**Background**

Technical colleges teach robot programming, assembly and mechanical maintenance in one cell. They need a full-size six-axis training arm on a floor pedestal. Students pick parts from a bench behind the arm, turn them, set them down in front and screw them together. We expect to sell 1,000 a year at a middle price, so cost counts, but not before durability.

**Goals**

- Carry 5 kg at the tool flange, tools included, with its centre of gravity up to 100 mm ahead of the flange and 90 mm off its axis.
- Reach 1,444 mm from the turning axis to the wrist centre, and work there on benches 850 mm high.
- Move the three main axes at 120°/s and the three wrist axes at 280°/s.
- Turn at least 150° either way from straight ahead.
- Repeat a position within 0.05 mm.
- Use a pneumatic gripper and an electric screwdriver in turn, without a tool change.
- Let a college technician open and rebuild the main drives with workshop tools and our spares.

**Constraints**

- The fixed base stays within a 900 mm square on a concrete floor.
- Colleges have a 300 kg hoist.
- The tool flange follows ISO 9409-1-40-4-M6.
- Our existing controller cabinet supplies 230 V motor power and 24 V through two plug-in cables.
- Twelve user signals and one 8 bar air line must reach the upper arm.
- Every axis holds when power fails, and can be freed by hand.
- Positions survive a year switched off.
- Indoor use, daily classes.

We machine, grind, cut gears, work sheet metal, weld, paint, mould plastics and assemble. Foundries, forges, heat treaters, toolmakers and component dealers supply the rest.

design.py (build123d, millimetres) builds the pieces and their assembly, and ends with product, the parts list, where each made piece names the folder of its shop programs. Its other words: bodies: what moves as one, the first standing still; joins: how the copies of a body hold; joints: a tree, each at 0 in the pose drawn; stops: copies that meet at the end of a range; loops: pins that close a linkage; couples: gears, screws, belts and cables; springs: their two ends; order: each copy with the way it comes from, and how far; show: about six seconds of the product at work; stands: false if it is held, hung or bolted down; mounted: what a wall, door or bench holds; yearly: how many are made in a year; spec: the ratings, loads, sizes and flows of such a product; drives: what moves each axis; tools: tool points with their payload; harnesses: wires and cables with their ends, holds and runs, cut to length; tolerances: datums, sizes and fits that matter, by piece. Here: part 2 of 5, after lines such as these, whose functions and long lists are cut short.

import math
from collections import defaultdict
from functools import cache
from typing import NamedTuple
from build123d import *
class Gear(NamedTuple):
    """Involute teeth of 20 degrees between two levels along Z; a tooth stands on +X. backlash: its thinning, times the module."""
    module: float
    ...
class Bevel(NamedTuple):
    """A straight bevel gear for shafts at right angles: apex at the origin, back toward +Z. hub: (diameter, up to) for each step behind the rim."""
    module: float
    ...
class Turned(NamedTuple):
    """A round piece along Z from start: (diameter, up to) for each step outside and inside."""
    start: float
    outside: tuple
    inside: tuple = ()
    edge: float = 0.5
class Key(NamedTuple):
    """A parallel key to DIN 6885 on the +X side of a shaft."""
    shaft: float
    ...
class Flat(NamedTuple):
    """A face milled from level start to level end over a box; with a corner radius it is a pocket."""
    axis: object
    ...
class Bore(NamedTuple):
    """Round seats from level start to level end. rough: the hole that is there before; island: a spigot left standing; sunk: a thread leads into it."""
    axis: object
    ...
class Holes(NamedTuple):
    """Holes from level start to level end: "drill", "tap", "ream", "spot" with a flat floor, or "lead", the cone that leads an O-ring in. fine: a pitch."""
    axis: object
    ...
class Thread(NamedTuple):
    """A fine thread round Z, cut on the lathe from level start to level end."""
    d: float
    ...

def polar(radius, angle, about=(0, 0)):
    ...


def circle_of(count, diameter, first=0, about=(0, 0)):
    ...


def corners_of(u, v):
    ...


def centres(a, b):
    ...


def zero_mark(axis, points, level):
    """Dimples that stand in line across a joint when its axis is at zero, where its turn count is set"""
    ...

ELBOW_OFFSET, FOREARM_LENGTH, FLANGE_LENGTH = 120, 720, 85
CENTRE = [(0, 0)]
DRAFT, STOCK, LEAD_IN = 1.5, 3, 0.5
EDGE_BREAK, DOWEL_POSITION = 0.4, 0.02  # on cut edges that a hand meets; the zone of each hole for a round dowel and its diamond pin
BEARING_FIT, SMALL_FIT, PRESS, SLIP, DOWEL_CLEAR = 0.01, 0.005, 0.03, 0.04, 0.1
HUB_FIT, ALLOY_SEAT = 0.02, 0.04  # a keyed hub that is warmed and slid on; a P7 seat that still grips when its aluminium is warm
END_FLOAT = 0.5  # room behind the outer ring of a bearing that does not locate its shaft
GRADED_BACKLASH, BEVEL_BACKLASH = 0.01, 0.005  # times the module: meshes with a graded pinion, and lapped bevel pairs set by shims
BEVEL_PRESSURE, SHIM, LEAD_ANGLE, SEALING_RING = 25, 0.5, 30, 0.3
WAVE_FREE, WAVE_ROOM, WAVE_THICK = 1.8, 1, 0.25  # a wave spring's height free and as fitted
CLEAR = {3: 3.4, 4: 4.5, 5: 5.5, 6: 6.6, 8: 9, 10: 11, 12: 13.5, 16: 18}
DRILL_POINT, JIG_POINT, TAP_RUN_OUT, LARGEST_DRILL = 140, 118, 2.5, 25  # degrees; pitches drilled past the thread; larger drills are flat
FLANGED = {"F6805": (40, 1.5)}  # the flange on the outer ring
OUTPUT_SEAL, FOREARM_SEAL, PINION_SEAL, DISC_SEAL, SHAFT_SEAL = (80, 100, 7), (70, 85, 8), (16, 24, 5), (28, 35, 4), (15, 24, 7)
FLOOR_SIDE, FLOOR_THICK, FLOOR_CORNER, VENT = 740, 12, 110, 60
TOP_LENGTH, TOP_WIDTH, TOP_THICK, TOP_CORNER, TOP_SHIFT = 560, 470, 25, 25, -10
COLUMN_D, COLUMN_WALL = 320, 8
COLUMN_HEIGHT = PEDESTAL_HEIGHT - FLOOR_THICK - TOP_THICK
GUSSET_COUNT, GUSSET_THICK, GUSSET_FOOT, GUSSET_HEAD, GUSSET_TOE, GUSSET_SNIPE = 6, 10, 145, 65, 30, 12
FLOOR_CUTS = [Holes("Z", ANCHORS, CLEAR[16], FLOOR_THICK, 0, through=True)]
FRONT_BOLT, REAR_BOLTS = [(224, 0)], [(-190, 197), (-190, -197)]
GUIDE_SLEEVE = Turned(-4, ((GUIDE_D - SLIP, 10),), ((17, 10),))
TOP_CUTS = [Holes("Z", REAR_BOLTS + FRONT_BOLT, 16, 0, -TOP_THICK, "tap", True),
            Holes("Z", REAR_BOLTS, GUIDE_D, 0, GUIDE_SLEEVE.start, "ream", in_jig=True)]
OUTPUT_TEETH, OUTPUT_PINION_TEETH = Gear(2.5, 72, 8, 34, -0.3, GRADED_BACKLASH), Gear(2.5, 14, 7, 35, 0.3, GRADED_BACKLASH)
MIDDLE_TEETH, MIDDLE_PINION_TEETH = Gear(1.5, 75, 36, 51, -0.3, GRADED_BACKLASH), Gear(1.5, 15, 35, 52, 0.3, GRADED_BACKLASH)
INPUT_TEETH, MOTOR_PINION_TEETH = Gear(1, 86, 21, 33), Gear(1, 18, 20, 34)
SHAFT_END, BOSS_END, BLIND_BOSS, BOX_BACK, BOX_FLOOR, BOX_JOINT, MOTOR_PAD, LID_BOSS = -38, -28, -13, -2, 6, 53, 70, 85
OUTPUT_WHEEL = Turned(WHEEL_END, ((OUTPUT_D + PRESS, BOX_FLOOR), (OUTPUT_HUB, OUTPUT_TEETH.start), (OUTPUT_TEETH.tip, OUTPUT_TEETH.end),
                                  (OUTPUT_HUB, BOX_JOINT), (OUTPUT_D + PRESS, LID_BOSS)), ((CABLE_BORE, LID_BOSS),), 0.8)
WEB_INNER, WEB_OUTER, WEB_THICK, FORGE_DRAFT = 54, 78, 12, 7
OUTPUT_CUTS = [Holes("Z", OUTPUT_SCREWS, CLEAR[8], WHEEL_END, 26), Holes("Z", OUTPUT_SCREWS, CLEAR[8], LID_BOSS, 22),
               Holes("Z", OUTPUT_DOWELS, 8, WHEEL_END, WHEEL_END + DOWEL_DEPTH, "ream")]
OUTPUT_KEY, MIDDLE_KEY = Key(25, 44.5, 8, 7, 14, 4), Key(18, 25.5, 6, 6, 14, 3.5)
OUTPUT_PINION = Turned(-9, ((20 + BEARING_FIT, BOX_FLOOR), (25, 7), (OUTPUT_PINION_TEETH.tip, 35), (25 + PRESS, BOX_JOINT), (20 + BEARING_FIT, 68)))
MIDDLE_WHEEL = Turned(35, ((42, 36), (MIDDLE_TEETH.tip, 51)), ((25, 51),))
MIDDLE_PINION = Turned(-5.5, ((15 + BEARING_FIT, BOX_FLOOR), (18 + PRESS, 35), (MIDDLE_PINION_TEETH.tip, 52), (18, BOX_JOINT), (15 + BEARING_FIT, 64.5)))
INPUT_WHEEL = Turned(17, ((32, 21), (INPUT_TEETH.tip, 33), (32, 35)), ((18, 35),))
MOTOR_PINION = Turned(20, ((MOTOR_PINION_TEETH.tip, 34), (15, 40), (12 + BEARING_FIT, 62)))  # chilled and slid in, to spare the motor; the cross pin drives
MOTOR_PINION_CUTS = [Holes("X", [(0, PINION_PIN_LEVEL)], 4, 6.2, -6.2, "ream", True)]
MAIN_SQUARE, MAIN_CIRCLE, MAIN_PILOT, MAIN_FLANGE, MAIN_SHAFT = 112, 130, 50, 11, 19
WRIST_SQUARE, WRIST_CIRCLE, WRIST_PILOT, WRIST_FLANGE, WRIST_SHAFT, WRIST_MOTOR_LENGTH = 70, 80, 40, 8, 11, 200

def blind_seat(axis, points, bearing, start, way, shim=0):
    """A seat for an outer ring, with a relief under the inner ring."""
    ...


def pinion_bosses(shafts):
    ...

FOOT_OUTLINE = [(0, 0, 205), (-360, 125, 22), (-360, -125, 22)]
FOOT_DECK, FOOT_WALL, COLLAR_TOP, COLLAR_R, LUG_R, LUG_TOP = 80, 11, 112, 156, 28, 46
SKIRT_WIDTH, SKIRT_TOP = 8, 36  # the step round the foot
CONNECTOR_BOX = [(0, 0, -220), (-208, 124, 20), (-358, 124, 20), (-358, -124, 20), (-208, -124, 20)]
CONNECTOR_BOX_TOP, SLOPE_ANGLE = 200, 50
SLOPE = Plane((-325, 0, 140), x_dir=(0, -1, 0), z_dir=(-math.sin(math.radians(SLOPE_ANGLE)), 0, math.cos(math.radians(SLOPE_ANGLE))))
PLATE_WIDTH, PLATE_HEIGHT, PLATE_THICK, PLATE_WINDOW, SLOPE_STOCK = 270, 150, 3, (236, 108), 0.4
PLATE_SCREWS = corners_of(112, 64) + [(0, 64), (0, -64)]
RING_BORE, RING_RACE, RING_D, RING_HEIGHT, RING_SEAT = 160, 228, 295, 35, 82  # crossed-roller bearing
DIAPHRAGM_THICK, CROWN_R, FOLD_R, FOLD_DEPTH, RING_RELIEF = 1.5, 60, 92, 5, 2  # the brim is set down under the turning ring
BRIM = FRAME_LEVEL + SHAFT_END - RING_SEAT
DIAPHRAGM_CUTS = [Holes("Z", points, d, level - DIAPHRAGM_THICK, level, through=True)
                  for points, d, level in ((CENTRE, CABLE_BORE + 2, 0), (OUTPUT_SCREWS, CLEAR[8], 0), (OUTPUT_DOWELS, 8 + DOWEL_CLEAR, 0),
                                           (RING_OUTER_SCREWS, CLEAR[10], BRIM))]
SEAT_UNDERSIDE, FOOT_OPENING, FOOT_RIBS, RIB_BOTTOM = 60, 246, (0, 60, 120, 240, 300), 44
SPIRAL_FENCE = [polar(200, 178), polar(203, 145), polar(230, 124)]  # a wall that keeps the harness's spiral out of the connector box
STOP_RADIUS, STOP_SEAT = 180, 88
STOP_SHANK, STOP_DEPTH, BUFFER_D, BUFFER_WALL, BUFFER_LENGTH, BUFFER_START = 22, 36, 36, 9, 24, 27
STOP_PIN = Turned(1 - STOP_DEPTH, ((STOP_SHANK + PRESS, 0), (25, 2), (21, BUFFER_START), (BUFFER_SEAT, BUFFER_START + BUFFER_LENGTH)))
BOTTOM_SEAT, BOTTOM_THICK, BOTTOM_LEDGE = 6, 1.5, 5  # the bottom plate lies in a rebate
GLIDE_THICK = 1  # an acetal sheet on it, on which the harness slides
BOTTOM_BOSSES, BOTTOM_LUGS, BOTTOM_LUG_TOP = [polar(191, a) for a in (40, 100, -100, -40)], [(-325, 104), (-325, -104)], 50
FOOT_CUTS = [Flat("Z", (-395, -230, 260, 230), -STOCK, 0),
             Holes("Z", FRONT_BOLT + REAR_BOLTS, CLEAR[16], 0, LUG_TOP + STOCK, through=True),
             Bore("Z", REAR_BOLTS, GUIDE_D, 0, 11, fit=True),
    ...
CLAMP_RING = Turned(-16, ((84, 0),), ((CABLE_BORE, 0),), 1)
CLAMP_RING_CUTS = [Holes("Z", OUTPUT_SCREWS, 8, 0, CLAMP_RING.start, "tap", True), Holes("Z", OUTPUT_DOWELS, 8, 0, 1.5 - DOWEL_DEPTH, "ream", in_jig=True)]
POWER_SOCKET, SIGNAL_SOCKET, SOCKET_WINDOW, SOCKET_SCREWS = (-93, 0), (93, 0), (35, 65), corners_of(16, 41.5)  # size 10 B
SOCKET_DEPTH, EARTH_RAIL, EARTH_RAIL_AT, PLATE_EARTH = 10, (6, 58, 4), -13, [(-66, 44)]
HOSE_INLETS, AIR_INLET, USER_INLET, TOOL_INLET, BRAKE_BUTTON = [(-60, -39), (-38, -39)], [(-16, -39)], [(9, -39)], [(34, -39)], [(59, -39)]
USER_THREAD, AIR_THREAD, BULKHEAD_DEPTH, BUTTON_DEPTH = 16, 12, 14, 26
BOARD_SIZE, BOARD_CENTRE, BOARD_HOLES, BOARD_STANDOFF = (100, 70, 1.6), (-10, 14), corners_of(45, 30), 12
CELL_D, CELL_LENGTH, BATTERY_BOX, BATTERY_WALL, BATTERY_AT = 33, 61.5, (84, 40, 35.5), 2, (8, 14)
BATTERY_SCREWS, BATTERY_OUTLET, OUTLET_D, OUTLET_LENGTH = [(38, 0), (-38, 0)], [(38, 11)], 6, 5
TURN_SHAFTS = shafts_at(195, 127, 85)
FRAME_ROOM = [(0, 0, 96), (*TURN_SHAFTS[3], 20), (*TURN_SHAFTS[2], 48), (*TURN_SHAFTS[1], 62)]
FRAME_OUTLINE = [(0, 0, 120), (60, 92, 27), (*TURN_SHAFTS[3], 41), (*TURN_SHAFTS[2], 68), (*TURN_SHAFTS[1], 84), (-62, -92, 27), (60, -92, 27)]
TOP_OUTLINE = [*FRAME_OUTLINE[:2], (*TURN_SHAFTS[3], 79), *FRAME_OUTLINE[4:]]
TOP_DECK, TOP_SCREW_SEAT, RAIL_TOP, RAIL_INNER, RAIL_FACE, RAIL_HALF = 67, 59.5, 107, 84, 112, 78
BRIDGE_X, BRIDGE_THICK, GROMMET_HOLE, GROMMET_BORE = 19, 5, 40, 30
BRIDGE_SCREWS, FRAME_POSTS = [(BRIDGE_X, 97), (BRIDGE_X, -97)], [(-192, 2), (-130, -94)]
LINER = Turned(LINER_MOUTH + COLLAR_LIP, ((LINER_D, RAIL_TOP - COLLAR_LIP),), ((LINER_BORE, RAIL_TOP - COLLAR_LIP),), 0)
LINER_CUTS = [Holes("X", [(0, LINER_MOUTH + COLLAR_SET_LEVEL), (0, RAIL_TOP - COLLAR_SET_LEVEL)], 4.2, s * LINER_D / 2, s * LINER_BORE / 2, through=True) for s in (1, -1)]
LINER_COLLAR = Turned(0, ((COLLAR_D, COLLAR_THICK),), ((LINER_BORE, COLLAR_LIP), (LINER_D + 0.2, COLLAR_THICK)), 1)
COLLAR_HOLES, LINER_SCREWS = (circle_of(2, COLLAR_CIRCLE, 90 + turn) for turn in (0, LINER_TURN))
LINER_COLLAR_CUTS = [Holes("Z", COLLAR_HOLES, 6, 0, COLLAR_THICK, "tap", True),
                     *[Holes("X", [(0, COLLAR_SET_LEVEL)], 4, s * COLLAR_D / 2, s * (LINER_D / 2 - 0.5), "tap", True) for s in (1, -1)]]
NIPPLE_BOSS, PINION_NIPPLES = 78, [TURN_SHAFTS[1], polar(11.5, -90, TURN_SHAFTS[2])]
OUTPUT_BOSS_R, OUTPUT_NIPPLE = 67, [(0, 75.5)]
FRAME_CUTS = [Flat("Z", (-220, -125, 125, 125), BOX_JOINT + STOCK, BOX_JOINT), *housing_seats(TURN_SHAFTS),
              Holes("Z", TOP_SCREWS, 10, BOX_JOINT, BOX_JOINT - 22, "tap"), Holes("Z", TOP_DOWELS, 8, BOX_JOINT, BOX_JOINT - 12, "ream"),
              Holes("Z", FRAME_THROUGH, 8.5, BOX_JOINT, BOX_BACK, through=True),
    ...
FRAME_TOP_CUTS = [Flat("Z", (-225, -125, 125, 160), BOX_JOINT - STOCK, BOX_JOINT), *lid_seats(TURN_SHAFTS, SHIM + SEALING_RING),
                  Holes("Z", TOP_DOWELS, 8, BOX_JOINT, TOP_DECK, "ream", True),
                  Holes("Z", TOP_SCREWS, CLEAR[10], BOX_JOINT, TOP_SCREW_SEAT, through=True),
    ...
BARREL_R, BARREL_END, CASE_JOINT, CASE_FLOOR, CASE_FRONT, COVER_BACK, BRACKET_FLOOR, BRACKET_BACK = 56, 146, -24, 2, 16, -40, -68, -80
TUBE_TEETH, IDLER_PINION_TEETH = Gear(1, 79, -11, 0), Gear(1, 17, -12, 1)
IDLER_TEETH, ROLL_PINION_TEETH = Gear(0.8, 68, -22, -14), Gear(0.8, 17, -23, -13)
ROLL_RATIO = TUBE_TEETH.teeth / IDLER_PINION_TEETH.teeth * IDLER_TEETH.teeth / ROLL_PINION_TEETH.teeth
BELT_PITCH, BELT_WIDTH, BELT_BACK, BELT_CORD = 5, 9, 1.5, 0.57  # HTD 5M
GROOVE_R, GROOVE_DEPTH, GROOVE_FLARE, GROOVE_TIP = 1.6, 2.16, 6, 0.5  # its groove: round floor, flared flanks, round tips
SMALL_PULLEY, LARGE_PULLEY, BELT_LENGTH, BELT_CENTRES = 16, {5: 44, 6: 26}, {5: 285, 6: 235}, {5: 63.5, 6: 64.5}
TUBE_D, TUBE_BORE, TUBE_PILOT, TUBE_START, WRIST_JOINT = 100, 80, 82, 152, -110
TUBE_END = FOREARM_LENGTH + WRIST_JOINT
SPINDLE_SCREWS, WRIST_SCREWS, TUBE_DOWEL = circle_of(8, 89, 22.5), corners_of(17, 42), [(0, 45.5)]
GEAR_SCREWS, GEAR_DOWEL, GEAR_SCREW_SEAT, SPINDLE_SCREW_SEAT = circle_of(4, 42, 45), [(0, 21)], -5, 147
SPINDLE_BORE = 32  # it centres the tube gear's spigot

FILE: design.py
SPINDLE_CUTS = [Holes("Z", SPINDLE_SCREWS, CLEAR[5], TUBE_START, SPINDLE_SCREW_SEAT, through=True),
                Holes("Z", TUBE_DOWEL, 4, TUBE_START, SPINDLE_SCREW_SEAT, "ream", True),
                Holes("Z", GEAR_SCREWS, 5, CASE_FLOOR, CASE_FLOOR + 11, "tap"), Holes("Z", GEAR_DOWEL, 4, CASE_FLOOR, CASE_FLOOR + 6, "ream")]
FOREARM_TUBE = Turned(TUBE_START, ((TUBE_D, TUBE_END),), ((TUBE_PILOT, TUBE_START + 5), (TUBE_BORE, TUBE_END - 9), (TUBE_PILOT, TUBE_END)))
TUBE_CUTS = [Holes("Z", SPINDLE_SCREWS, 5, TUBE_START, TUBE_START + 13, "tap"), Holes("Z", TUBE_DOWEL, 4, TUBE_START, TUBE_START + 7, "ream"),
             Holes("Z", WRIST_SCREWS, 5, TUBE_END, TUBE_END - 15, "tap"), Holes("Z", TUBE_DOWEL, 4, TUBE_END, TUBE_END - 6, "ream"),
             zero_mark("Y", [(0, TUBE_START + 12)], TUBE_D / 2)]
TUBE_GEAR = Turned(-11, ((TUBE_TEETH.tip, 0), (60, CASE_FLOOR), (SPINDLE_BORE - BEARING_FIT, 5)), ((SHAFT_SEAL[1], 5),))
TUBE_GEAR_CUTS = [Holes("Z", GEAR_SCREWS, CLEAR[5], -11, CASE_FLOOR, through=True), Holes("Z", GEAR_SCREWS, 10, -11, GEAR_SCREW_SEAT, "spot"),
                  Holes("Z", GEAR_DOWEL, 4, -11, CASE_FLOOR, "ream", True)]
IDLER_KEY = Key(10, -18, 3, 3, 8, 1.8)
IDLER_PINION = Turned(CASE_JOINT - 5, ((8 + SMALL_FIT, CASE_JOINT), (10 + PRESS, -12), (IDLER_PINION_TEETH.tip, 1), (10, CASE_FLOOR), (8 + SMALL_FIT, 7)), edge=0.3)
IDLER_WHEEL = Turned(-22, ((IDLER_TEETH.tip, -14), (18, -12)), ((10, -12),), 0.3)
# The roll pinion is keyed to its motor's shaft, and its far end runs in a bearing in the upper arm
ROLL_HUB, ROLL_KEYWAY_END, ROLL_SET_LEVEL = 20, -46, -62
ROLL_PINION = Turned(-68, ((ROLL_HUB, COVER_BACK - 1), (PINION_SEAL[0], -33), (11, -23), (ROLL_PINION_TEETH.tip, -13), (10, CASE_FLOOR), (8 + SMALL_FIT, 7)), edge=0.4)
ROLL_PINION_CUTS = [Holes("Z", CENTRE, WRIST_SHAFT, ROLL_PINION.start, -41.5, "ream", in_jig=True),
                    Holes("X", [(0, ROLL_SET_LEVEL)], 4, ROLL_HUB / 2, 4.5, "tap", True),
                    Holes("X", [(0, ROLL_KEYWAY_END)], 5, ROLL_HUB / 2, 4.5, through=True)]  # the keyway runs out into it


def pulley_diameter(teeth):
    return round(teeth * BELT_PITCH / math.pi - 2 * BELT_CORD, 2)


PULLEY_WIDTH, BELT_LEVEL = 11, {5: -53, 6: -66}
TILT_SHAFT_D, TILT_SHAFT_BORE, TILT_SHAFT_SEAT, DISC_SHAFT_D = 15, 10, 14, 8
STEADY_LEVELS, STEADY_LENGTH = (170, 400), 10  # two bushes in the tube steady the inner shaft
# The tube is hardened and ground hollow shafting. Both lips that shut the oil room run on one plunge-ground land, and a cone leads them on
LEAD_START, LEAD_LENGTH, LAND_START, LAND_END = COVER_BACK - WAVE_ROOM, 1.2, COVER_BACK + 7.5, 5
TILT_SHAFT = Turned(BELT_LEVEL[5], ((TILT_SHAFT_SEAT + HUB_FIT, LEAD_START), (TILT_SHAFT_D - BEARING_FIT, LAND_START), (TILT_SHAFT_D - 0.08, LAND_END),
                                    (TILT_SHAFT_D - BEARING_FIT, TUBE_END - 11), (TILT_SHAFT_SEAT + PRESS, TUBE_END + 9)), ((TILT_SHAFT_BORE, TUBE_END + 9),), 0.3)
DISC_GEAR_LEVEL = -98
DISC_GEAR_STOP = FOREARM_LENGTH + DISC_GEAR_LEVEL  # the gear is pressed on over its key as far as a snap ring
DISC_SHAFT = Turned(BRACKET_FLOOR - 5, ((DISC_SHAFT_D + SMALL_FIT, DISC_GEAR_STOP - 0.8), (7.6, DISC_GEAR_STOP + 0.1),
                                        (DISC_SHAFT_D + SMALL_FIT, FOREARM_LENGTH - 77)), edge=0)
PULLEY_KEYS = {5: Key(TILT_SHAFT_SEAT, BELT_LEVEL[5] + 6, 3, 3, 10, 1.2), 6: Key(DISC_SHAFT_D, BELT_LEVEL[6] + 6, 3, 3, 10, 1.8)}
DISC_GEAR_KEY = PULLEY_KEYS[6]._replace(middle=DISC_GEAR_STOP + 9)
FLANGE_END = PULLEY_WIDTH + 1  # a flange guides the belt's front edge, and the motor pulley's hub the rear edge
TILT_PULLEY = Turned(0, ((pulley_diameter(LARGE_PULLEY[5]), PULLEY_WIDTH), (73, FLANGE_END)), ((TILT_SHAFT_SEAT, FLANGE_END),), 0.3)
# No anvil reaches the disc shaft's far end, so its pulley is only so tight that it slides on when warmed to 160 degrees
DISC_PULLEY = Turned(-2, ((10.4, 0), (pulley_diameter(LARGE_PULLEY[6]), PULLEY_WIDTH), (49, FLANGE_END)), ((DISC_SHAFT_D - BEARING_FIT, FLANGE_END),), 0.3)
MOTOR_PULLEY = Turned(-9, ((30, 0), (pulley_diameter(SMALL_PULLEY), PULLEY_WIDTH)), ((WRIST_SHAFT - BEARING_FIT, PULLEY_WIDTH),), 0.3)
# Each pulley sits over a key, and a set screw bears on the key
MOTOR_PULLEY_CUTS = [Holes("X", [(0, MOTOR_PULLEY.start / 2)], 4, 15, 4.5, "tap", True)]
TILT_PULLEY_CUTS, DISC_PULLEY_CUTS = ([Holes("X", [(0, PULLEY_WIDTH / 2)], CLEAR[4], pulley_diameter(LARGE_PULLEY[axis]) / 2, 17),
                                       Holes("X", [(0, PULLEY_WIDTH / 2)], 4, 17, key.shaft / 2 - 1, "tap", True)] for axis, key in PULLEY_KEYS.items())

# ---- Wrist: Z forward from the wrist centre, X along the tilt axis
FORK_FLANGE, FORK_WAIST, FORK_R, FORK_HALF, FORK_GAP, FORK_ROOT, FORK_CHANNEL = -98, -70, 42, 46, 27, -30, 23
PINION_HOOD = [(0, -40), (12.5, -40), (12.5, -26), (9.9, -21.7), (9, -20.9), (0, -20.9)]  # it shuts a bevel pinion's grease room
SIDE_COVER_THICK, SIDE_COVER_R, SIDE_COVER_BACK, SIDE_PLUG = 2, FORK_R - 1, -66, 24
SIDE_SCREWS = [polar(FORK_R - 4.2, 45), polar(FORK_R - 4.2, 135), (28, -58), (-28, -58), (32, -30), (-32, -30)]
SHAFT_TEETH, SIDE_TEETH = Gear(1, 20, -109, -101, 0.5), Gear(1, 34, -9.5, -1.5, -0.5)
DISC_SHAFT_TEETH = SHAFT_TEETH._replace(start=DISC_GEAR_LEVEL, end=DISC_GEAR_LEVEL + 8)
SIDE_OFFSET, SIDE_GEAR_LEVEL = centres(SHAFT_TEETH, SIDE_TEETH), -99.5
SIDE_SHAFTS = [(SIDE_OFFSET, 0), (-SIDE_OFFSET, 0)]
# The bevel gears come from a gear maker as cut, case-hardened and lapped pairs, with hubs finished to these sizes
PINION_SEAT, PINION_BACK, MITRE_BACK, CROSS_SHOULDER, DISC_SHOULDER = 38, 50, 17, 24, 25
BEVEL_PINION = Bevel(1.5, 10, 44, 10, 0.25, front=23.8, rim=34,
                     hub=((13.5, PINION_SEAT), (10 + SMALL_FIT, PINION_BACK), (9.9, 89), (10 + SMALL_FIT, -WRIST_JOINT), (8 + SMALL_FIT, 116)))
BEVEL_WHEEL = Bevel(1.5, 44, 10, 10, -0.25, front=11.5, rim=14.5, hub=((52, 17.5),), bore=14, flats=11)
CROSS_MITRE = Bevel(2, 15, 15, 7, 0, front=10.5, rim=16.6, hub=((21, MITRE_BACK), (17 + BEARING_FIT, CROSS_SHOULDER - 0.2)), bore=12, flats=10)
DISC_MITRE = CROSS_MITRE._replace(hub=((28, MITRE_BACK), (25 + BEARING_FIT, DISC_SHOULDER)))
WRIST_RATIOS = {4: ROLL_RATIO, **{axis: teeth / SMALL_PULLEY * SIDE_TEETH.teeth / SHAFT_TEETH.teeth * BEVEL_WHEEL.teeth / BEVEL_PINION.teeth
                                  for axis, teeth in LARGE_PULLEY.items()}}
TILT_SHAFT_GEAR = Turned(WRIST_JOINT - 11, ((17 + BEARING_FIT, WRIST_JOINT), (18.4, -109), (SHAFT_TEETH.tip, -101)), ((TILT_SHAFT_SEAT, -101),), 0.3)
DISC_SHAFT_GEAR = Turned(DISC_GEAR_LEVEL, ((DISC_SHAFT_TEETH.tip, -90), (15, -83), (10.4, -82)), ((DISC_SHAFT_D - HUB_FIT, -82),), 0.3)
SIDE_KEY = Key(10, -SIDE_GEAR_LEVEL, 3, 3, 10, 1.8)
SIDE_GEAR = Turned(-9.5, ((SIDE_TEETH.tip, -1.5), (18, 9.5)), ((SIDE_KEY.shaft - HUB_FIT, 9.5),), 0.2)
PINION_SPACER = Turned(PINION_BACK, ((14, 90),), ((10.1, 90),), 0.2)
# A shim sets each pinion's depth, and a ring nut clamps its bearing on the shim; the spanner's pins reach it through the side gear
PINION_THREAD, SPANNER_HOLES = Thread(28, 1, PINION_BACK + 10, PINION_BACK + 3), circle_of(2, 22, 90)
PINION_NUT = Turned(PINION_BACK, ((25.8, PINION_THREAD.end), (PINION_THREAD.d, PINION_THREAD.start)), ((22.5, PINION_BACK + 1), (17, PINION_THREAD.start)), 0.3)
PINION_NUT_CUTS = [Holes("Z", SPANNER_HOLES, 3, PINION_THREAD.start, PINION_THREAD.start - 4, in_jig=True)]
SIDE_GEAR_CUTS = [Holes("Z", SPANNER_HOLES, 3, SIDE_TEETH.start, SIDE_TEETH.end, through=True)]
WRIST_PLATE = Turned(WRIST_JOINT - 9, ((TUBE_PILOT - SLIP, WRIST_JOINT),), ((22, WRIST_JOINT - 5), (26, WRIST_JOINT)))
WRIST_PLATE_SCREWS, WRIST_PLATE_DOWELS = corners_of(20, 26), [(0, 30), (0, -30)]
WRIST_PLATE_CUTS = [*blind_seat("Z", SIDE_SHAFTS, "698", WRIST_JOINT, -1, END_FLOAT),
                    Holes("Z", WRIST_PLATE_SCREWS, CLEAR[4], WRIST_JOINT, WRIST_PLATE.start, through=True),
                    Holes("Z", WRIST_PLATE_DOWELS, 4, WRIST_JOINT, WRIST_PLATE.start, "ream", True)]
# The two tilt bearings lie in one through bore with their flanges outside; a nut on the hollow trunnion preloads them against a picked shim
TILT_SEAT, TILT_FACE, WHEEL_ROOM, GEAR_ROOM = 28, 35, 69, -88
BEARING_BOSS = TILT_FACE - FLANGED["F6805"][1]
PINION_TAPS = Holes("Z", SIDE_SHAFTS, PINION_THREAD.d, -PINION_THREAD.start, 1 - PINION_THREAD.end, "tap", fine=PINION_THREAD.pitch)
FORK_CUTS = [Flat("Z", (-52, -52, 52, 52), WRIST_JOINT - 1, WRIST_JOINT), Flat("Z", (-45.5, -19, 45.5, 19), WRIST_JOINT, GEAR_ROOM, 18),
             Bore("Z", CENTRE, 16, GEAR_ROOM, -77, fit=True), Bore("Z", CENTRE, 13, -77, -76),
             Holes("Z", SIDE_SHAFTS, PINION_THREAD.d + 0.5, GEAR_ROOM, PINION_TAPS.start, "spot"), PINION_TAPS,
             Holes("Z", SIDE_SHAFTS, 20.5, -PINION_BACK, -27, "spot"), Holes("Z", SIDE_SHAFTS, 17, -27, -22.4, "spot"),
             Bore("Z", SIDE_SHAFTS, 26, SHIM - PINION_BACK, SHIM - PINION_SEAT, 20.5, True, sunk=True),
             Holes("Z", WRIST_SCREWS, CLEAR[5], WRIST_JOINT, FORK_FLANGE, through=True),
             Holes("Z", TUBE_DOWEL + WRIST_PLATE_DOWELS, 4, WRIST_JOINT, WRIST_JOINT + 7, "ream"), Holes("Z", WRIST_PLATE_SCREWS, 4, WRIST_JOINT, WRIST_JOINT + 8, "tap"),
             *[cut for s in (1, -1) for cut in (Bore("X", CENTRE, WHEEL_ROOM, s * FORK_HALF, s * BEARING_BOSS),
                                                Bore("X", CENTRE, WHEEL_ROOM, s * BEARING_BOSS, s * 30.5, island=43),
                                                Holes("X", SIDE_SCREWS, 3, s * FORK_HALF, s * (FORK_HALF - 7), "tap"))],
             Bore("X", CENTRE, 37, -BEARING_BOSS, BEARING_BOSS + 1, fit=True), zero_mark("Z", [(FORK_GAP + 3, 0)], FORK_R)]
NOSE_R, NOSE_END, TILT_HALF, TILT_BOSS = 23, 66, 26, 40
# The tilt trunnion enters on a slip-fit pilot, is clocked by its key, and is pressed home to its shoulder; a spring pin keeps it
TRUNNION_D, TILT_PIN_AT = 23, 23
TRUNNION_KEY = Key(TRUNNION_D, 20.6, 3, 3, 10, 1.8)
# The hollow trunnion is screwed in up to its collar and centred by a pilot
HOLLOW_THREAD, TRUNNION_THREAD = Thread(34, 0.75, MITRE_BACK, 22), Thread(25, 0.75, 37.9, TILT_FACE)
HOLLOW_SOCKET = HOLLOW_THREAD._replace(start=23, end=16, male=False)
# A nut that carries the seal clamps the outer rings of axis 6 and their sleeve on a shim in the nose
NOSE_SEAT, NOSE_FRONT_SEAT, NUT_END = MITRE_BACK + SHIM, 49, 72
NOSE_THREAD, NUT_THREAD = Thread(40, 1, NOSE_END, 59.5, False), Thread(40, 1, 60, 65)
NOSE_NUT = Turned(NOSE_FRONT_SEAT + 7, ((37 - SLIP, NUT_THREAD.start), (NUT_THREAD.d, NUT_THREAD.end), (38.5, NUT_THREAD.end + 1.6), (2 * NOSE_R, NUT_END)),
                  ((33, NUT_END - 4.5), (DISC_SEAL[1], NUT_END)), 0.3)
NOSE_NUT_FLATS = [(41, NUT_END, NUT_END - 4)]
TILT_CUTS = [Flat("Z", (-25, -25, 25, 25), NOSE_END + 1, NOSE_END), Holes("Z", CENTRE, 30, NOSE_END, -13.5, "spot"),
             Holes("Z", CENTRE, 35, NOSE_END, 0, "spot"), Bore("Z", CENTRE, NOSE_THREAD.d - NOSE_THREAD.pitch, NOSE_END, NOSE_THREAD.end - 2, 35),
             Bore("Z", CENTRE, 37, NOSE_THREAD.end - 2, MITRE_BACK, 35, True, sunk=True),
             *[Flat("X", (-22, -22, 22, 75), s * (TILT_HALF + 2), s * TILT_HALF) for s in (1, -1)],
             Holes("X", CENTRE, TRUNNION_D, TILT_HALF, 0, "ream", True), Bore("X", CENTRE, HOLLOW_THREAD.d, -TILT_HALF, -HOLLOW_SOCKET.start, fit=True),
             Bore("X", CENTRE, HOLLOW_THREAD.d - HOLLOW_THREAD.pitch, -HOLLOW_SOCKET.start, 2),
             *[Holes("Y", [(TILT_PIN_AT, 0)], 3, s * TILT_BOSS / 2, s * 11, through=True) for s in (1, -1)],
             zero_mark("X", [(0, FORK_R + 3), (0, NOSE_END - 11)], NOSE_R)]
WHEEL_SHOULDER, WHEEL_BACK = SIDE_OFFSET + BEVEL_WHEEL.front - SHIM, SIDE_OFFSET + BEVEL_WHEEL.hub[-1][1]
WHEEL_STUB, END_WASHER = (BEVEL_WHEEL.bore + PRESS, WHEEL_BACK - 0.2), 1.2
WHEEL_FLATS, WHEEL_TAP = [(BEVEL_WHEEL.flats, WHEEL_STUB[1], WHEEL_SHOULDER)], [Holes("Z", CENTRE, 5, WHEEL_STUB[1], WHEEL_STUB[1] - 10, "tap", in_jig=True)]
TILT_TRUNNION = Turned(15, ((TRUNNION_D - SLIP, 18.5), (TRUNNION_D + PRESS, TILT_HALF), (25 + BEARING_FIT, TILT_FACE), (28, WHEEL_SHOULDER), WHEEL_STUB),
                       ((16, 20 + WAVE_ROOM), (0, WHEEL_STUB[1])), 0.3)
TILT_TRUNNION_CUTS = [Holes("Y", [(0, TILT_PIN_AT)], 3, 12, -12, through=True), *WHEEL_TAP]
HOLLOW_COLLAR = TILT_SEAT - SHIM
HOLLOW_TRUNNION = Turned(MITRE_BACK, ((HOLLOW_THREAD.d, HOLLOW_THREAD.end), (33, HOLLOW_THREAD.end + 1.3), (HOLLOW_THREAD.d - BEARING_FIT, TILT_HALF), (36.8, HOLLOW_COLLAR),
                                      (25 + SMALL_FIT, TILT_FACE - 1.3), (24, TILT_FACE), (TRUNNION_THREAD.d, TRUNNION_THREAD.start)),
                         ((30, CROSS_SHOULDER + SHIM), (21, TRUNNION_THREAD.start)), 0.2)
HOLLOW_TRUNNION_CUTS = [Holes("Z", circle_of(4, 30.5), 2, HOLLOW_COLLAR, HOLLOW_COLLAR - 1.5, in_jig=True)]  # for a pin spanner
TRUNNION_NUT = Turned(TILT_FACE, ((28, TILT_FACE + 0.3), (34, WHEEL_SHOULDER)), ((TRUNNION_THREAD.d, WHEEL_SHOULDER),), 0.2)
TRUNNION_NUT_CUTS = [Holes("Z", circle_of(4, 30.5), 2, WHEEL_SHOULDER, TILT_FACE, through=True)]
# The cross shaft has a bearing on either side of its mitre gear
SNAP_GROOVE = CROSS_MITRE.front - 1.1
CROSS_SHAFT = Turned(-20, ((8 + SMALL_FIT, -15), (9.6, 8), (CROSS_MITRE.bore + PRESS, SNAP_GROOVE), (11.5, CROSS_MITRE.front),
                           (CROSS_MITRE.bore + PRESS, CROSS_SHOULDER), (19.5, WHEEL_SHOULDER), WHEEL_STUB), edge=0.2)
CROSS_FLATS, DISC_FLATS = [(CROSS_MITRE.flats, 7, CROSS_SHOULDER)], [(DISC_MITRE.flats, DISC_MITRE.front, DISC_SHOULDER)]
# Tool flange ISO 9409-1-40-4-M6
TOOL_DISC = Turned(DISC_MITRE.front + 0.2, ((DISC_MITRE.bore + PRESS, DISC_SHOULDER), (25 + BEARING_FIT, NOSE_NUT.start), (28, 73), (50, FLANGE_LENGTH)),
                   ((0, FLANGE_LENGTH - 6), (25, FLANGE_LENGTH)), 0.4)
FLANGE_SCREWS, FLANGE_DOWEL = circle_of(4, 40, 45), [(0, 20)]
TOOL_DISC_CUTS = [Holes("Z", FLANGE_SCREWS, 6, FLANGE_LENGTH, 73, "tap", True), Holes("Z", FLANGE_DOWEL, 6, FLANGE_LENGTH, FLANGE_LENGTH - 7, "ream"),
                  Holes("Z", CENTRE, 5, TOOL_DISC.start, TOOL_DISC.start + 10, "tap", in_jig=True), zero_mark("X", [(0, 76)], 25)]
BEARING_SLEEVE = Turned(NOSE_SEAT + 7, ((37 - SLIP, NOSE_FRONT_SEAT),), ((32, NOSE_FRONT_SEAT),), 0.3)

# ---- Tool: the bracket lies on the flange and its legs stand upright
TOOL_SLANT, TOOL_SHEET, TOOL_WIDTH, TOOL_BEND = 45, 6, 60, 8
TOOL_ABOVE, TOOL_BELOW, DRIVER_LEG, GRIPPER_LEG = 46, 60, 66, 76
DRIVER_HOLES, GRIPPER_HOLES = [(s * 14, at) for s in (1, -1) for at in (26, 54)], [(s * 18, at) for s in (1, -1) for at in (26, 62)]
DRIVER_PAD, DRIVER_POST, DRIVER_SOCKET = (42, 44, 20), [(-20, 35)], -60
GRIPPER_SIZE, JAW_SIZE, JAW_AT, JAW_STROKE = (64, 44, 104), (14, 18, 30), 20, 10
FINGER_SIZE, FINGER_HOLES = (16, 44, 5), [(0, 6), (0, 15)]
DRIVER_D, DRIVER_LENGTH, BIT_FEED = 66, 150, 60  # the bit is drawn back while the gripper works, and fed out past the fingers to drive
DRIVER_NOSE, DRIVER_AXIS = DRIVER_LEG + 6 - DRIVER_LENGTH, DRIVER_D / 2 + 2


# ================================================================ Sketches and features that many pieces share

def spot(axis, point, level):
    """The point at that level along an axis; the other two coordinates keep their order."""
    if isinstance(axis, Plane):
        return axis.from_local_coords((*point, level))
    place = list(point)
    place.insert("XYZ".index(axis), level)
    return Vector(place)


def plane_at(axis, point, level, way=1):
    origin = spot(axis, point, level)
    return Plane(origin, x_dir=spot(axis, (point[0] + 1, point[1]), level) - origin, z_dir=spot(axis, point, level + way) - origin)


def polygon(points, plane=Plane.XY):
    return plane * Face(Wire.make_polygon([(*p, 0) for p in points]))


def outline(circles, grow=0.0, level=0.0):
    """The face inside a string drawn anticlockwise round circles (x, y, r); a negative radius makes a hollow."""
    rounds = [((x, y), r + grow) for x, y, r in circles]
    normals = [math.degrees(math.atan2(b[1] - a[1], b[0] - a[0]) - math.acos((ra - rb) / math.dist(a, b)))
               for (a, ra), (b, rb) in zip(rounds, rounds[1:] + rounds[:1])]
    edges = []
    for k, (centre, r) in enumerate(rounds):
        sweep_angle = (normals[k] - normals[k - 1]) % 360 - (360 if r < 0 else 0)
        arc = [(*polar(r, normals[k - 1] + share * sweep_angle, centre), level) for share in (0, 0.5, 1)]
        following, next_r = rounds[(k + 1) % len(rounds)]
        edges += [Edge.make_three_point_arc(*arc), Edge.make_line(arc[2], (*polar(next_r, normals[k], following), level))]
    return Face(Wire(edges))


def drafted(circles, start, end, edge=0.0, grow=0.0, draft=DRAFT):
    """A cast boss or pocket that narrows by the draft from level start to level end, where its edge is rounded."""
    height, way = abs(end - start), math.copysign(1, end - start)
    loss = height * math.tan(math.radians(draft))
    if len(circles) == 1:
        x, y, r = circles[0]
        solid = Solid.make_cone(r + grow, r + grow - loss, height, plane_at("Z", (x, y), start, way))
    else:
        solid = Solid.make_loft([outline(circles, grow, start).outer_wire(), outline(circles, grow - loss, end).outer_wire()], ruled=True)
    return solid.fillet(edge, solid.edges().filter_by_position(Axis.Z, end - 0.01, end + 0.01)) if edge else solid


def both_halves(circles, half, edge=0.0):
    """A boss or core drafted both ways from a parting in the XZ plane."""
    return [Plane.XZ * drafted(circles, 0, way * half, edge) for way in (1, -1)]


def hole_section(cut):
    """Half the section of a hole or bore, as (radius, depth)."""
    r, depth = cut.d / 2, abs(cut.end - cut.start)
    if isinstance(cut, Bore):
        mouth = [(r + LEAD_IN + 0.2, -0.2), (r, LEAD_IN)] if cut.fit and not cut.sunk else [(r, -0.2)]
        return [(cut.island / 2, -0.2), *mouth, (r, depth), (cut.island / 2, depth)]
    if cut.kind == "lead":
        slope = math.tan(math.radians(LEAD_ANGLE))
        return [(0, -0.2), (r + (depth + 0.2) * slope, -0.2), (r - slope, depth + 1), (0, depth + 1)]
    if cut.through or cut.kind == "spot":
        return [(0, -0.2), (r, -0.2), (r, depth + cut.through), (0, depth + cut.through)]
    pilot, beyond = {"tap": (r - cut.pitch / 2, TAP_RUN_OUT * cut.pitch),
                     "ream": (r - (0.03 if cut.d <= 13 or cut.in_jig else 0.25), 1), "drill": (r, 0)}[cut.kind]
    run_out = [(pilot, depth), (pilot, depth + beyond)] if beyond else []
    point = pilot / math.tan(math.radians((JIG_POINT if cut.in_jig else DRILL_POINT) / 2)) if 2 * pilot <= LARGEST_DRILL else 0
    return [(0, -0.2), (r, -0.2), (r, depth), *run_out, (0, depth + beyond + point)]


def machine(cuts):
    """Takes milled faces, bores and holes off the part that is being built."""
    for cut in cuts:
        way = math.copysign(1, cut.end - cut.start)
        if isinstance(cut, Flat):
            u0, v0, u1, v1 = cut.box
            face = Face.make_rect(u1 - u0, v1 - v0, plane_at(cut.axis, ((u0 + u1) / 2, (v0 + v1) / 2), cut.end, -way))
            face = face.fillet_2d(cut.corner, face.vertices()) if cut.corner else face
            extrude(face, abs(cut.end - cut.start) + 0.2, dir=plane_at(cut.axis, (0, 0), 0, -way).z_dir, mode=Mode.SUBTRACT)
        else:
            tool = Solid.revolve(polygon(hole_section(cut), Plane.XZ), 360, Axis.Z)
            add([plane_at(cut.axis, point, cut.start, way) * tool for point in cut.points], mode=Mode.SUBTRACT)


def contour(start, steps, edge, inside=False):
    """The (radius, z) corners along turned steps, with a chamfer on each edge that stands out."""
    points, way = [], -1 if inside else 1
    for k, (d, end) in enumerate(steps):
        drops = [way * (d - steps[n][0]) / 2 if 0 <= n < len(steps) else math.inf for n in (k - 1, k + 1)]
        first, last = (max(0, min(edge, drop / 2, (end - start) / 3)) if d else 0 for drop in drops)
        points += [(d / 2 - way * first, start), (d / 2, start + first), (d / 2, end - last), (d / 2 - way * last, end)]
        start = end
    return list(dict.fromkeys(points))


def half_section(piece):
    inside = contour(piece.start, piece.inside or ((0, piece.outside[-1][1]),), piece.edge, True)
    return polygon(contour(piece.start, piece.outside, piece.edge) + inside[::-1], Plane.XZ)


def gap_section(module, teeth, shift, backlash, pressure_angle=20):
    """The room between two involute teeth, centred on +X. Below the working flank it narrows in a straight line."""
    pressure = math.radians(pressure_angle)
    pitch_r = module * teeth / 2
    base_r, root_r, top_r = pitch_r * math.cos(pressure), pitch_r + (shift - 1.25) * module, pitch_r + (shift + 1.15) * module
    at_base = (math.pi / 2 - 2 * shift * math.tan(pressure) + backlash) / teeth - math.tan(pressure) + pressure
    low_r = root_r if root_r > 1.02 * base_r else base_r / math.cos(pressure - 0.15)
    radii = [low_r + (top_r - low_r) * share for share in (0, 0.15, 0.4, 0.7, 1)]
    angles = [math.degrees(at_base + math.tan(math.acos(base_r / r)) - math.acos(base_r / r)) for r in radii]
    left, right = ([polar(r, side * a) for r, a in zip(radii, angles)] for side in (1, -1))
    floor = [polar(root_r, 0.8 * side * angles[0]) for side in (1, -1)] if root_r < low_r else []
    path = [left[0], *floor, right[0]]
    return Wire([Edge.make_spline([Vector(p) for p in left[::-1]]), *(Edge.make_line(a, b) for a, b in zip(path, path[1:])),
                 Edge.make_spline([Vector(p) for p in right]), Edge.make_three_point_arc(right[-1], (top_r, 0), left[-1])])


def all_round(shape, count):
    return [shape.rotate(Axis.Z, (k + 0.5) * 360 / count) for k in range(count)]


def tooth_gaps(gear):
    face = Pos(0, 0, gear.start - 0.5) * Face(gap_section(gear.module, gear.teeth, gear.shift, gear.backlash))
    return all_round(Solid.extrude(face, (0, 0, gear.end - gear.start + 1)), gear.teeth)


def slot_face(length, width, plane):
    return plane * outline([((length - width) / 2, 0, width / 2), ((width - length) / 2, 0, width / 2)])


def key_plane(key):
    return Plane((key.shaft / 2 - key.sunk, 0, key.middle), x_dir=(0, 0, 1), z_dir=(1, 0, 0))


def key_top(key):
    return key.shaft / 2 - key.sunk + key.height


def keyway_depth(key):
    return key_top(key) + 0.2


def cut_keyseat(key):
    extrude(slot_face(key.length, key.width, key_plane(key)), key.sunk + 0.5, dir=(1, 0, 0), mode=Mode.SUBTRACT)


def cut_keyway(key, start, end, frame=Location()):
    add(frame * Solid.make_box(keyway_depth(key), key.width, end - start, Plane((0, -key.width / 2, start))), mode=Mode.SUBTRACT)


def turned_piece(profile, cuts=(), teeth=None, keyseat=None, keyway=None, flats=()):
    """A lathe piece with its holes, teeth, key slots and drive flats (across, from, to)."""
    with BuildPart() as piece:
        revolve(half_section(profile), Axis.Z)
        machine(cuts)
        if teeth:
            add(tooth_gaps(teeth), mode=Mode.SUBTRACT)
        if keyseat:
            cut_keyseat(keyseat)
        if keyway:
            cut_keyway(keyway, profile.start, profile.outside[-1][1])
        for across, start, end in flats:
            with Locations(*[(side * (across / 2 + 2), 0, (start + end) / 2) for side in (1, -1)]):
                Box(4, 2 * across, abs(end - start), mode=Mode.SUBTRACT)
    return piece.part


def bevel_blank(gear):
    """Half the section of a bevel gear before its teeth and bore, as (radius, z)."""
    cone = math.atan2(gear.teeth, gear.mate)
    length = gear.module * math.hypot(gear.teeth, gear.mate) / 2
    small = 1 - gear.face / length
    tip, root = ((length * math.sin(cone) + h * math.cos(cone), length * math.cos(cone) - h * math.sin(cone))
                 for h in ((1 + gear.shift) * gear.module, (gear.shift - 1.5) * gear.module))
    back = contour(tip[1], ((2 * tip[0] + 0.2, gear.rim), *gear.hub), 0.2)[2:]
    return [(0, gear.front), (0.95 * root[0] * small, gear.front), (tip[0] * small, tip[1] * small), tip, *back, (0, gear.hub[-1][1])]


def bevel_gaps(gear):
    """Tooth gaps of the equivalent spur gear on the back cone, tapering toward the apex."""
    cone = math.atan2(gear.teeth, gear.mate)
    length = gear.module * math.hypot(gear.teeth, gear.mate) / 2
    back_cone = Plane((0, 0, length / math.cos(cone)), x_dir=(math.cos(cone), 0, -math.sin(cone)), z_dir=(math.sin(cone), 0, math.cos(cone)))
    heel = back_cone * gap_section(gear.module, gear.teeth / math.cos(cone), gear.shift, BEVEL_BACKLASH, BEVEL_PRESSURE)
    sections = [heel.transform_geometry(Matrix([[f, 0, 0, 0], [0, f, 0, 0], [0, 0, f, 0]])) for f in (0.85 - gear.face / length, 1.2)]
    return all_round(Solid.make_loft(sections, ruled=True), gear.teeth)


def bevel_gear(gear, keyseat=None):
    with BuildPart() as piece:
        revolve(polygon(bevel_blank(gear), Plane.XZ), Axis.Z)
        add(bevel_gaps(gear), mode=Mode.SUBTRACT)
        if keyseat:
            cut_keyseat(keyseat)
        else:
            with BuildSketch():
                Circle(gear.bore / 2)
                Rectangle(gear.flats, gear.bore + 2, mode=Mode.INTERSECT)
            extrude(amount=gear.hub[-1][1], mode=Mode.SUBTRACT)
    return piece.part


def groove_flank(teeth):
    """One side of an HTD groove on +X: the centres of its round floor and of the tip radius, and the ends of the straight flank between them."""
    radius = pulley_diameter(teeth) / 2
    floor = (radius - GROOVE_DEPTH + GROOVE_R, 0)
    low, beside = (polar(r, 90 + GROOVE_FLARE, floor) for r in (GROOVE_R, GROOVE_R + GROOVE_TIP))
    onward = polar(floor[0], GROOVE_FLARE)[0]
    length = math.sqrt(onward ** 2 + (radius - GROOVE_TIP) ** 2 - math.hypot(*beside) ** 2) - onward
    return floor, polar(length, GROOVE_FLARE, beside), low, polar(length, GROOVE_FLARE, low)


def pulley(profile, teeth, key, cuts):
    floor, tip, low, high = groove_flank(teeth)
    land, beyond = (Vector(tip).normalized() * (pulley_diameter(teeth) / 2 + out) for out in (0, 1))
    with BuildSketch() as groove:
        with BuildLine():
            RadiusArc((floor[0] - GROOVE_R, 0), low, GROOVE_R)
            Line(low, high)
            RadiusArc(high, land, -GROOVE_TIP)
            Polyline(land, beyond, (beyond.X, 0))
            mirror(about=Plane.XZ)
        make_face()
    with BuildPart() as piece:
        revolve(half_section(profile), Axis.Z)
        add(all_round(Solid.extrude(groove.face(), (0, 0, PULLEY_WIDTH)), teeth), mode=Mode.SUBTRACT)
        cut_keyway(key, profile.start, profile.outside[-1][1])
        machine(cuts)
    return piece.part


def tube(diameter, wall, length):
    with BuildPart() as piece:
        with BuildSketch():
            Circle(diameter / 2)
            Circle(diameter / 2 - wall, mode=Mode.SUBTRACT)
        extrude(amount=length)
    return piece.part


def machined(casting, cuts):
    with BuildPart() as piece:
        add(casting)
        machine(cuts)
    return piece.part


def cored(body, core):
    with BuildPart() as piece:
        add(body)
        add(core, mode=Mode.SUBTRACT)
    return piece.part


def mirrored(part):
    with BuildPart() as piece:
        add(part)
        mirror(about=Plane.YZ, mode=Mode.REPLACE)
    return piece.part


def inner_edges(part, level, up):
    """Where bosses stand on the face at that level."""
    faces = [f for f in part.faces().filter_by(Plane.XY) if abs(f.center().Z - level) < 0.01 and f.normal_at().Z * up > 0]
    return [edge for face in faces for wire in face.inner_wires() for edge in wire.edges()]


def rim_edges(plate):
    """The outline of a plate, on both its faces."""
    return [edge for face in plate.faces().filter_by(Plane.XY) for edge in face.outer_wire().edges()]


def inside_corners(part):
    """The sharp hollow edges of a casting, which its pattern blends."""
    sides = defaultdict(list)
    for face in part.faces():
        for edge in face.edges():
            sides[edge].append(face.normal_at(edge @ 0.5))
    return [edge for edge, normals in sides.items() if len(normals) == 2 and normals[0].get_angle(normals[1]) > 15
            and part.is_inside(edge @ 0.5 + (normals[0] - normals[1]).normalized() * 0.2)]


# ================================================================ Pedestal

def floor_plate_blank():
    with BuildPart() as piece:
        with BuildSketch() as plan:
            Rectangle(FLOOR_SIDE, FLOOR_SIDE)
            chamfer(plan.vertices(), FLOOR_CORNER)
            fillet(plan.vertices(), 20)
            Circle(VENT / 2, mode=Mode.SUBTRACT)
        extrude(amount=FLOOR_THICK)
    return piece.part


def make_floor_plate():
    with BuildPart() as piece:
        add(floor_plate_blank())
        chamfer(rim_edges(piece.part), EDGE_BREAK)
        machine(FLOOR_CUTS)
    return piece.part


def make_column():
    return tube(COLUMN_D, COLUMN_WALL, COLUMN_HEIGHT)


def gusset_blank():
    with BuildPart() as piece:
        extrude(polygon([(GUSSET_SNIPE, 0), (GUSSET_FOOT, 0), (GUSSET_FOOT, GUSSET_TOE), (GUSSET_HEAD, COLUMN_HEIGHT),
                         (GUSSET_SNIPE, COLUMN_HEIGHT), (0, COLUMN_HEIGHT - GUSSET_SNIPE), (0, GUSSET_SNIPE)]), GUSSET_THICK)
    return piece.part


def free_edge(edge):
    """Whether an edge of a gusset stays unwelded."""
    return edge.bounding_box().min.X > GUSSET_HEAD - 1

def make_gusset():
    with BuildPart() as piece:
        add(gusset_blank())
        chamfer([edge for edge in rim_edges(piece.part) if free_edge(edge)], EDGE_BREAK)
    return piece.part


def top_plate_blank():
    with BuildPart() as piece:
        with BuildSketch(), Locations((TOP_SHIFT, 0)):
            RectangleRounded(TOP_LENGTH, TOP_WIDTH, TOP_CORNER)
        extrude(amount=-TOP_THICK)
    return piece.part


def make_top_plate():
    with BuildPart() as piece:
        add(top_plate_blank())
        chamfer(rim_edges(piece.part), EDGE_BREAK)
        machine(TOP_CUTS)
    return piece.part


def make_guide_sleeve():
    return turned_piece(GUIDE_SLEEVE)


# ================================================================ Foot and axis 1

def foot_body():
    with BuildPart() as piece:
        add(drafted(FOOT_OUTLINE, -STOCK, FOOT_DECK, 4))
        add(drafted(FOOT_OUTLINE, -STOCK, SKIRT_TOP, 2, SKIRT_WIDTH))
        fillet(inner_edges(piece.part, SKIRT_TOP, 1), 5)
        revolve(polygon([(0, FOOT_DECK - 1), (196, FOOT_DECK - 1), (190, FOOT_DECK + 10), (COLLAR_R, COLLAR_TOP), (0, COLLAR_TOP)], Plane.XZ), Axis.Z)
        add(drafted(CONNECTOR_BOX, FOOT_DECK - 10, CONNECTOR_BOX_TOP, 8))
        split(bisect_by=SLOPE.offset(SLOPE_STOCK), keep=Keep.BOTTOM)
        for x, y in FRONT_BOLT + REAR_BOLTS:
            add(drafted([(x, y, LUG_R), (x * (1 if y else 0.75), y * 0.7, LUG_R + 14)], -STOCK, LUG_TOP + STOCK, 4))
        fillet(inside_corners(piece.part), 3)
        add(drafted([(0, 0, RING_D / 2 - STOCK)], COLLAR_TOP, RING_SEAT - DIAPHRAGM_THICK + STOCK, 3), mode=Mode.SUBTRACT)
        add(drafted([(0, 0, FOOT_OPENING / 2)], RING_SEAT + STOCK, SEAT_UNDERSIDE - 2), mode=Mode.SUBTRACT)
    return piece.part


def foot_core():
    ceiling = FOOT_DECK - FOOT_WALL
    with BuildPart() as piece:
        add(drafted(FOOT_OUTLINE, -STOCK, ceiling, 6, -FOOT_WALL))
        add(drafted([(0, 0, COLLAR_R + 2)], ceiling + 1, SEAT_UNDERSIDE - 2, 4), mode=Mode.SUBTRACT)
        for angle in FOOT_RIBS:
            thick = 6 if angle else 22
            add(drafted([(*polar(COLLAR_R - 2 + thick, angle), thick), (*polar(230, angle), thick)], ceiling + 1, RIB_BOTTOM, 3), mode=Mode.SUBTRACT)
        for a, b in zip(SPIRAL_FENCE, SPIRAL_FENCE[1:]):
            add(drafted([(*a, 6), (*b, 6)], ceiling + 1, 0), mode=Mode.SUBTRACT)
        for x, y in BOTTOM_BOSSES:
            add(drafted([(x, y, 8), (1.1 * x, 1.1 * y, 12)], ceiling + 1, 0), mode=Mode.SUBTRACT)
        for x, y in BOTTOM_LUGS:
            add(drafted([(x, y, 10), (x, 1.5 * y, 10)], BOTTOM_LUG_TOP, 0), mode=Mode.SUBTRACT)
        add(drafted(FOOT_OUTLINE, -STOCK, BOTTOM_SEAT, grow=BOTTOM_LEDGE - FOOT_WALL))
        add(drafted(CONNECTOR_BOX, ceiling - 8, CONNECTOR_BOX_TOP - FOOT_WALL, 3, -FOOT_WALL).split(SLOPE.offset(-FOOT_WALL), Keep.BOTTOM))
        with BuildSketch(SLOPE.offset(SLOPE_STOCK)):
            RectangleRounded(*PLATE_WINDOW, 12)
        extrude(amount=-FOOT_WALL - 2)
    return piece.part


def make_foot():
    return machined(cored(foot_body(), foot_core()), FOOT_CUTS)


def bottom_sheet(thick):
    with BuildPart() as piece:
        with BuildSketch():
            add(outline(FOOT_OUTLINE, BOTTOM_LEDGE - FOOT_WALL - 1.5))
            with Locations(BOTTOM_BOSSES + BOTTOM_LUGS):
                Circle(CLEAR[5] / 2, mode=Mode.SUBTRACT)
        extrude(amount=thick)
    return piece.part


def make_bottom_plate():
    return bottom_sheet(BOTTOM_THICK)


def make_glide_sheet():
    return bottom_sheet(GLIDE_THICK)


def diaphragm_section(inner_r, outer_r):
    """The diaphragm's sheet as (radius, depth below the crown), with the fold in its brim."""
    low, race_r = BRIM + RING_RELIEF, RING_RACE / 2
    with BuildLine() as line:
        FilletPolyline((inner_r, 0), (CROWN_R, 0), (CROWN_R + 3, low), (FOLD_R - 10, low), (FOLD_R, low + FOLD_DEPTH),
                       (FOLD_R + 10, low), (race_r - 1, low), (race_r + 5, BRIM), (outer_r, BRIM), radius=6)
    return Face(line.wire().offset_2d(DIAPHRAGM_THICK, side=Side.RIGHT))


def make_diaphragm():
    with BuildPart() as piece:
        revolve(Plane.XZ * diaphragm_section(0, RING_D / 2 - 1), Axis.Z)
        machine(DIAPHRAGM_CUTS)
    return piece.part


def make_clamp_ring():
    return turned_piece(CLAMP_RING, CLAMP_RING_CUTS)


def make_cable_liner():
    return turned_piece(LINER, LINER_CUTS)


def make_liner_collar():
    return turned_piece(LINER_COLLAR, LINER_COLLAR_CUTS)


def make_stop_pin():
    return turned_piece(STOP_PIN)


def make_buffer():
    return tube(BUFFER_D, BUFFER_WALL, BUFFER_LENGTH)


def make_connector_plate():
    with BuildPart() as piece:
        with BuildSketch():
            RectangleRounded(PLATE_WIDTH, PLATE_HEIGHT, 12)
            with Locations(POWER_SOCKET, SIGNAL_SOCKET):
                RectangleRounded(*SOCKET_WINDOW, 2, mode=Mode.SUBTRACT)
                with Locations(SOCKET_SCREWS):
                    Circle(CLEAR[4] / 2, mode=Mode.SUBTRACT)
            for points, d in ((PLATE_SCREWS, CLEAR[5]), (PLATE_EARTH, CLEAR[4]), (USER_INLET + TOOL_INLET + BRAKE_BUTTON, USER_THREAD + 0.5),
                              (AIR_INLET + HOSE_INLETS, AIR_THREAD + 0.5)):
                with Locations(points):
                    Circle(d / 2, mode=Mode.SUBTRACT)
            for centre, points in ((BOARD_CENTRE, BOARD_HOLES), (BATTERY_AT, BATTERY_SCREWS)):
                with Locations(centre), Locations(points):
                    Circle(CLEAR[3] / 2, mode=Mode.SUBTRACT)
            with Locations(BATTERY_AT), Locations(BATTERY_OUTLET):
                Circle((OUTLET_D + 0.5) / 2, mode=Mode.SUBTRACT)
        extrude(amount=PLATE_THICK)
    return piece.part


def make_measuring_board():
    with BuildPart() as piece:
        with BuildSketch():
            Rectangle(*BOARD_SIZE[:2])
            with Locations(BOARD_HOLES):
                Circle(1.6, mode=Mode.SUBTRACT)
        extrude(amount=BOARD_SIZE[2])
    return piece.part


def frame_body():
    parting = BOX_JOINT + STOCK
    with BuildPart() as piece:
        add(drafted(FRAME_OUTLINE, parting, BOX_BACK, 8))
        add(drafted([(0, 0, 109)], 0, SHAFT_END - 4, 2))
        add(drafted([(0, 0, 73)], SHAFT_END - 4, BOSS_END, 3), mode=Mode.SUBTRACT)
        add(drafted(pinion_bosses(TURN_SHAFTS), 0, BLIND_BOSS, 4))
        add(drafted([(-STOP_RADIUS - 2, 0, 12.5), (-95, 0, 12.5)], 0, -32, 3))  # the rib that meets the stop pin
        fillet(inside_corners(piece.part), 2)
        add(drafted([(0, 0, 47)], BOSS_END, BOX_FLOOR), mode=Mode.SUBTRACT)
    return piece.part


def frame_core():
    return drafted(FRAME_ROOM, BOX_JOINT + STOCK, BOX_FLOOR, 2)


def make_turning_frame():
    return machined(cored(frame_body(), frame_core()), FRAME_CUTS)


def frame_top_casting():
    parting = BOX_JOINT - STOCK
    motor_x, motor_y = TURN_SHAFTS[3]
    rail_y, rail_half = (RAIL_INNER + RAIL_FACE + STOCK) / 2, (RAIL_FACE + STOCK - RAIL_INNER) / 2
    with BuildPart() as piece:
        add(drafted(TOP_OUTLINE, parting, TOP_DECK, 2))
        add(drafted([(0, 0, OUTPUT_BOSS_R)], TOP_DECK - 3, LID_BOSS + STOCK, 2))
        add(drafted([(motor_x + u, motor_y + v, 14) for u, v in corners_of(43, 43)], TOP_DECK - 3, MOTOR_PAD + STOCK))
        add(drafted(pinion_bosses(TURN_SHAFTS), TOP_DECK - 3, MOTOR_PAD + STOCK, 2))
        add([drafted([(*point, 7)], MOTOR_PAD, NIPPLE_BOSS, 1) for point in PINION_NIPPLES])
        for side in (1, -1):
            add(drafted([(u, side * rail_y + v, 12) for u, v in corners_of(RAIL_HALF - 12, rail_half - 12)], TOP_DECK - 3, RAIL_TOP + STOCK))
        fillet(inside_corners(piece.part), 2)
        add(drafted([(0, 0, 47)], LID_BOSS + STOCK, parting), mode=Mode.SUBTRACT)
        add(drafted([(motor_x, motor_y, MAIN_PILOT / 2 - STOCK)], MOTOR_PAD + STOCK, parting), mode=Mode.SUBTRACT)
    return piece.part


def make_frame_top():
    return machined(frame_top_casting(), FRAME_TOP_CUTS)


def make_cable_bridge():
    with BuildPart() as piece:
        with BuildSketch():
            add(outline([(*BRIDGE_SCREWS[0], 10), (0, 0, GROMMET_HOLE / 2 + 10), (*BRIDGE_SCREWS[1], 10)]))
            Circle(GROMMET_HOLE / 2, mode=Mode.SUBTRACT)
            with Locations(BRIDGE_SCREWS + LINER_SCREWS):
                Circle(CLEAR[6] / 2, mode=Mode.SUBTRACT)
        extrude(amount=BRIDGE_THICK)
    return piece.part


# ================================================================ Gears of axes 1 to 3

def web_recesses():
    """The hollows that the forging leaves on both sides of the output wheel's web."""
    middle, depth = (OUTPUT_TEETH.start + OUTPUT_TEETH.end) / 2, 12
    flare = depth * math.tan(math.radians(FORGE_DRAFT + 3))
    rings = []
    for way in (1, -1):
        floor, mouth = middle + way * WEB_THICK / 2, middle + way * (WEB_THICK / 2 + depth)
        section = polygon([(WEB_INNER, floor), (WEB_OUTER, floor), (WEB_OUTER + flare, mouth), (WEB_INNER - flare, mouth)], Plane.XZ)
        rings.append(Solid.revolve(section.fillet_2d(5, [v for v in section.vertices() if abs(v.Z - floor) < 0.01]), 360, Axis.Z))
    return rings


def make_output_wheel():
    with BuildPart() as piece:
        revolve(half_section(OUTPUT_WHEEL), Axis.Z)
        add(web_recesses(), mode=Mode.SUBTRACT)
        machine(OUTPUT_CUTS)
        add(tooth_gaps(OUTPUT_TEETH), mode=Mode.SUBTRACT)
    return piece.part


def make_output_pinion():
    return turned_piece(OUTPUT_PINION, teeth=OUTPUT_PINION_TEETH, keyseat=OUTPUT_KEY)


def make_middle_wheel():
    return turned_piece(MIDDLE_WHEEL, teeth=MIDDLE_TEETH, keyway=OUTPUT_KEY)


def make_middle_pinion():
    return turned_piece(MIDDLE_PINION, teeth=MIDDLE_PINION_TEETH, keyseat=MIDDLE_KEY)


def make_input_wheel():
    return turned_piece(INPUT_WHEEL, teeth=INPUT_TEETH, keyway=MIDDLE_KEY)


def make_motor_pinion():
    return turned_piece(MOTOR_PINION, MOTOR_PINION_CUTS, MOTOR_PINION_TEETH)
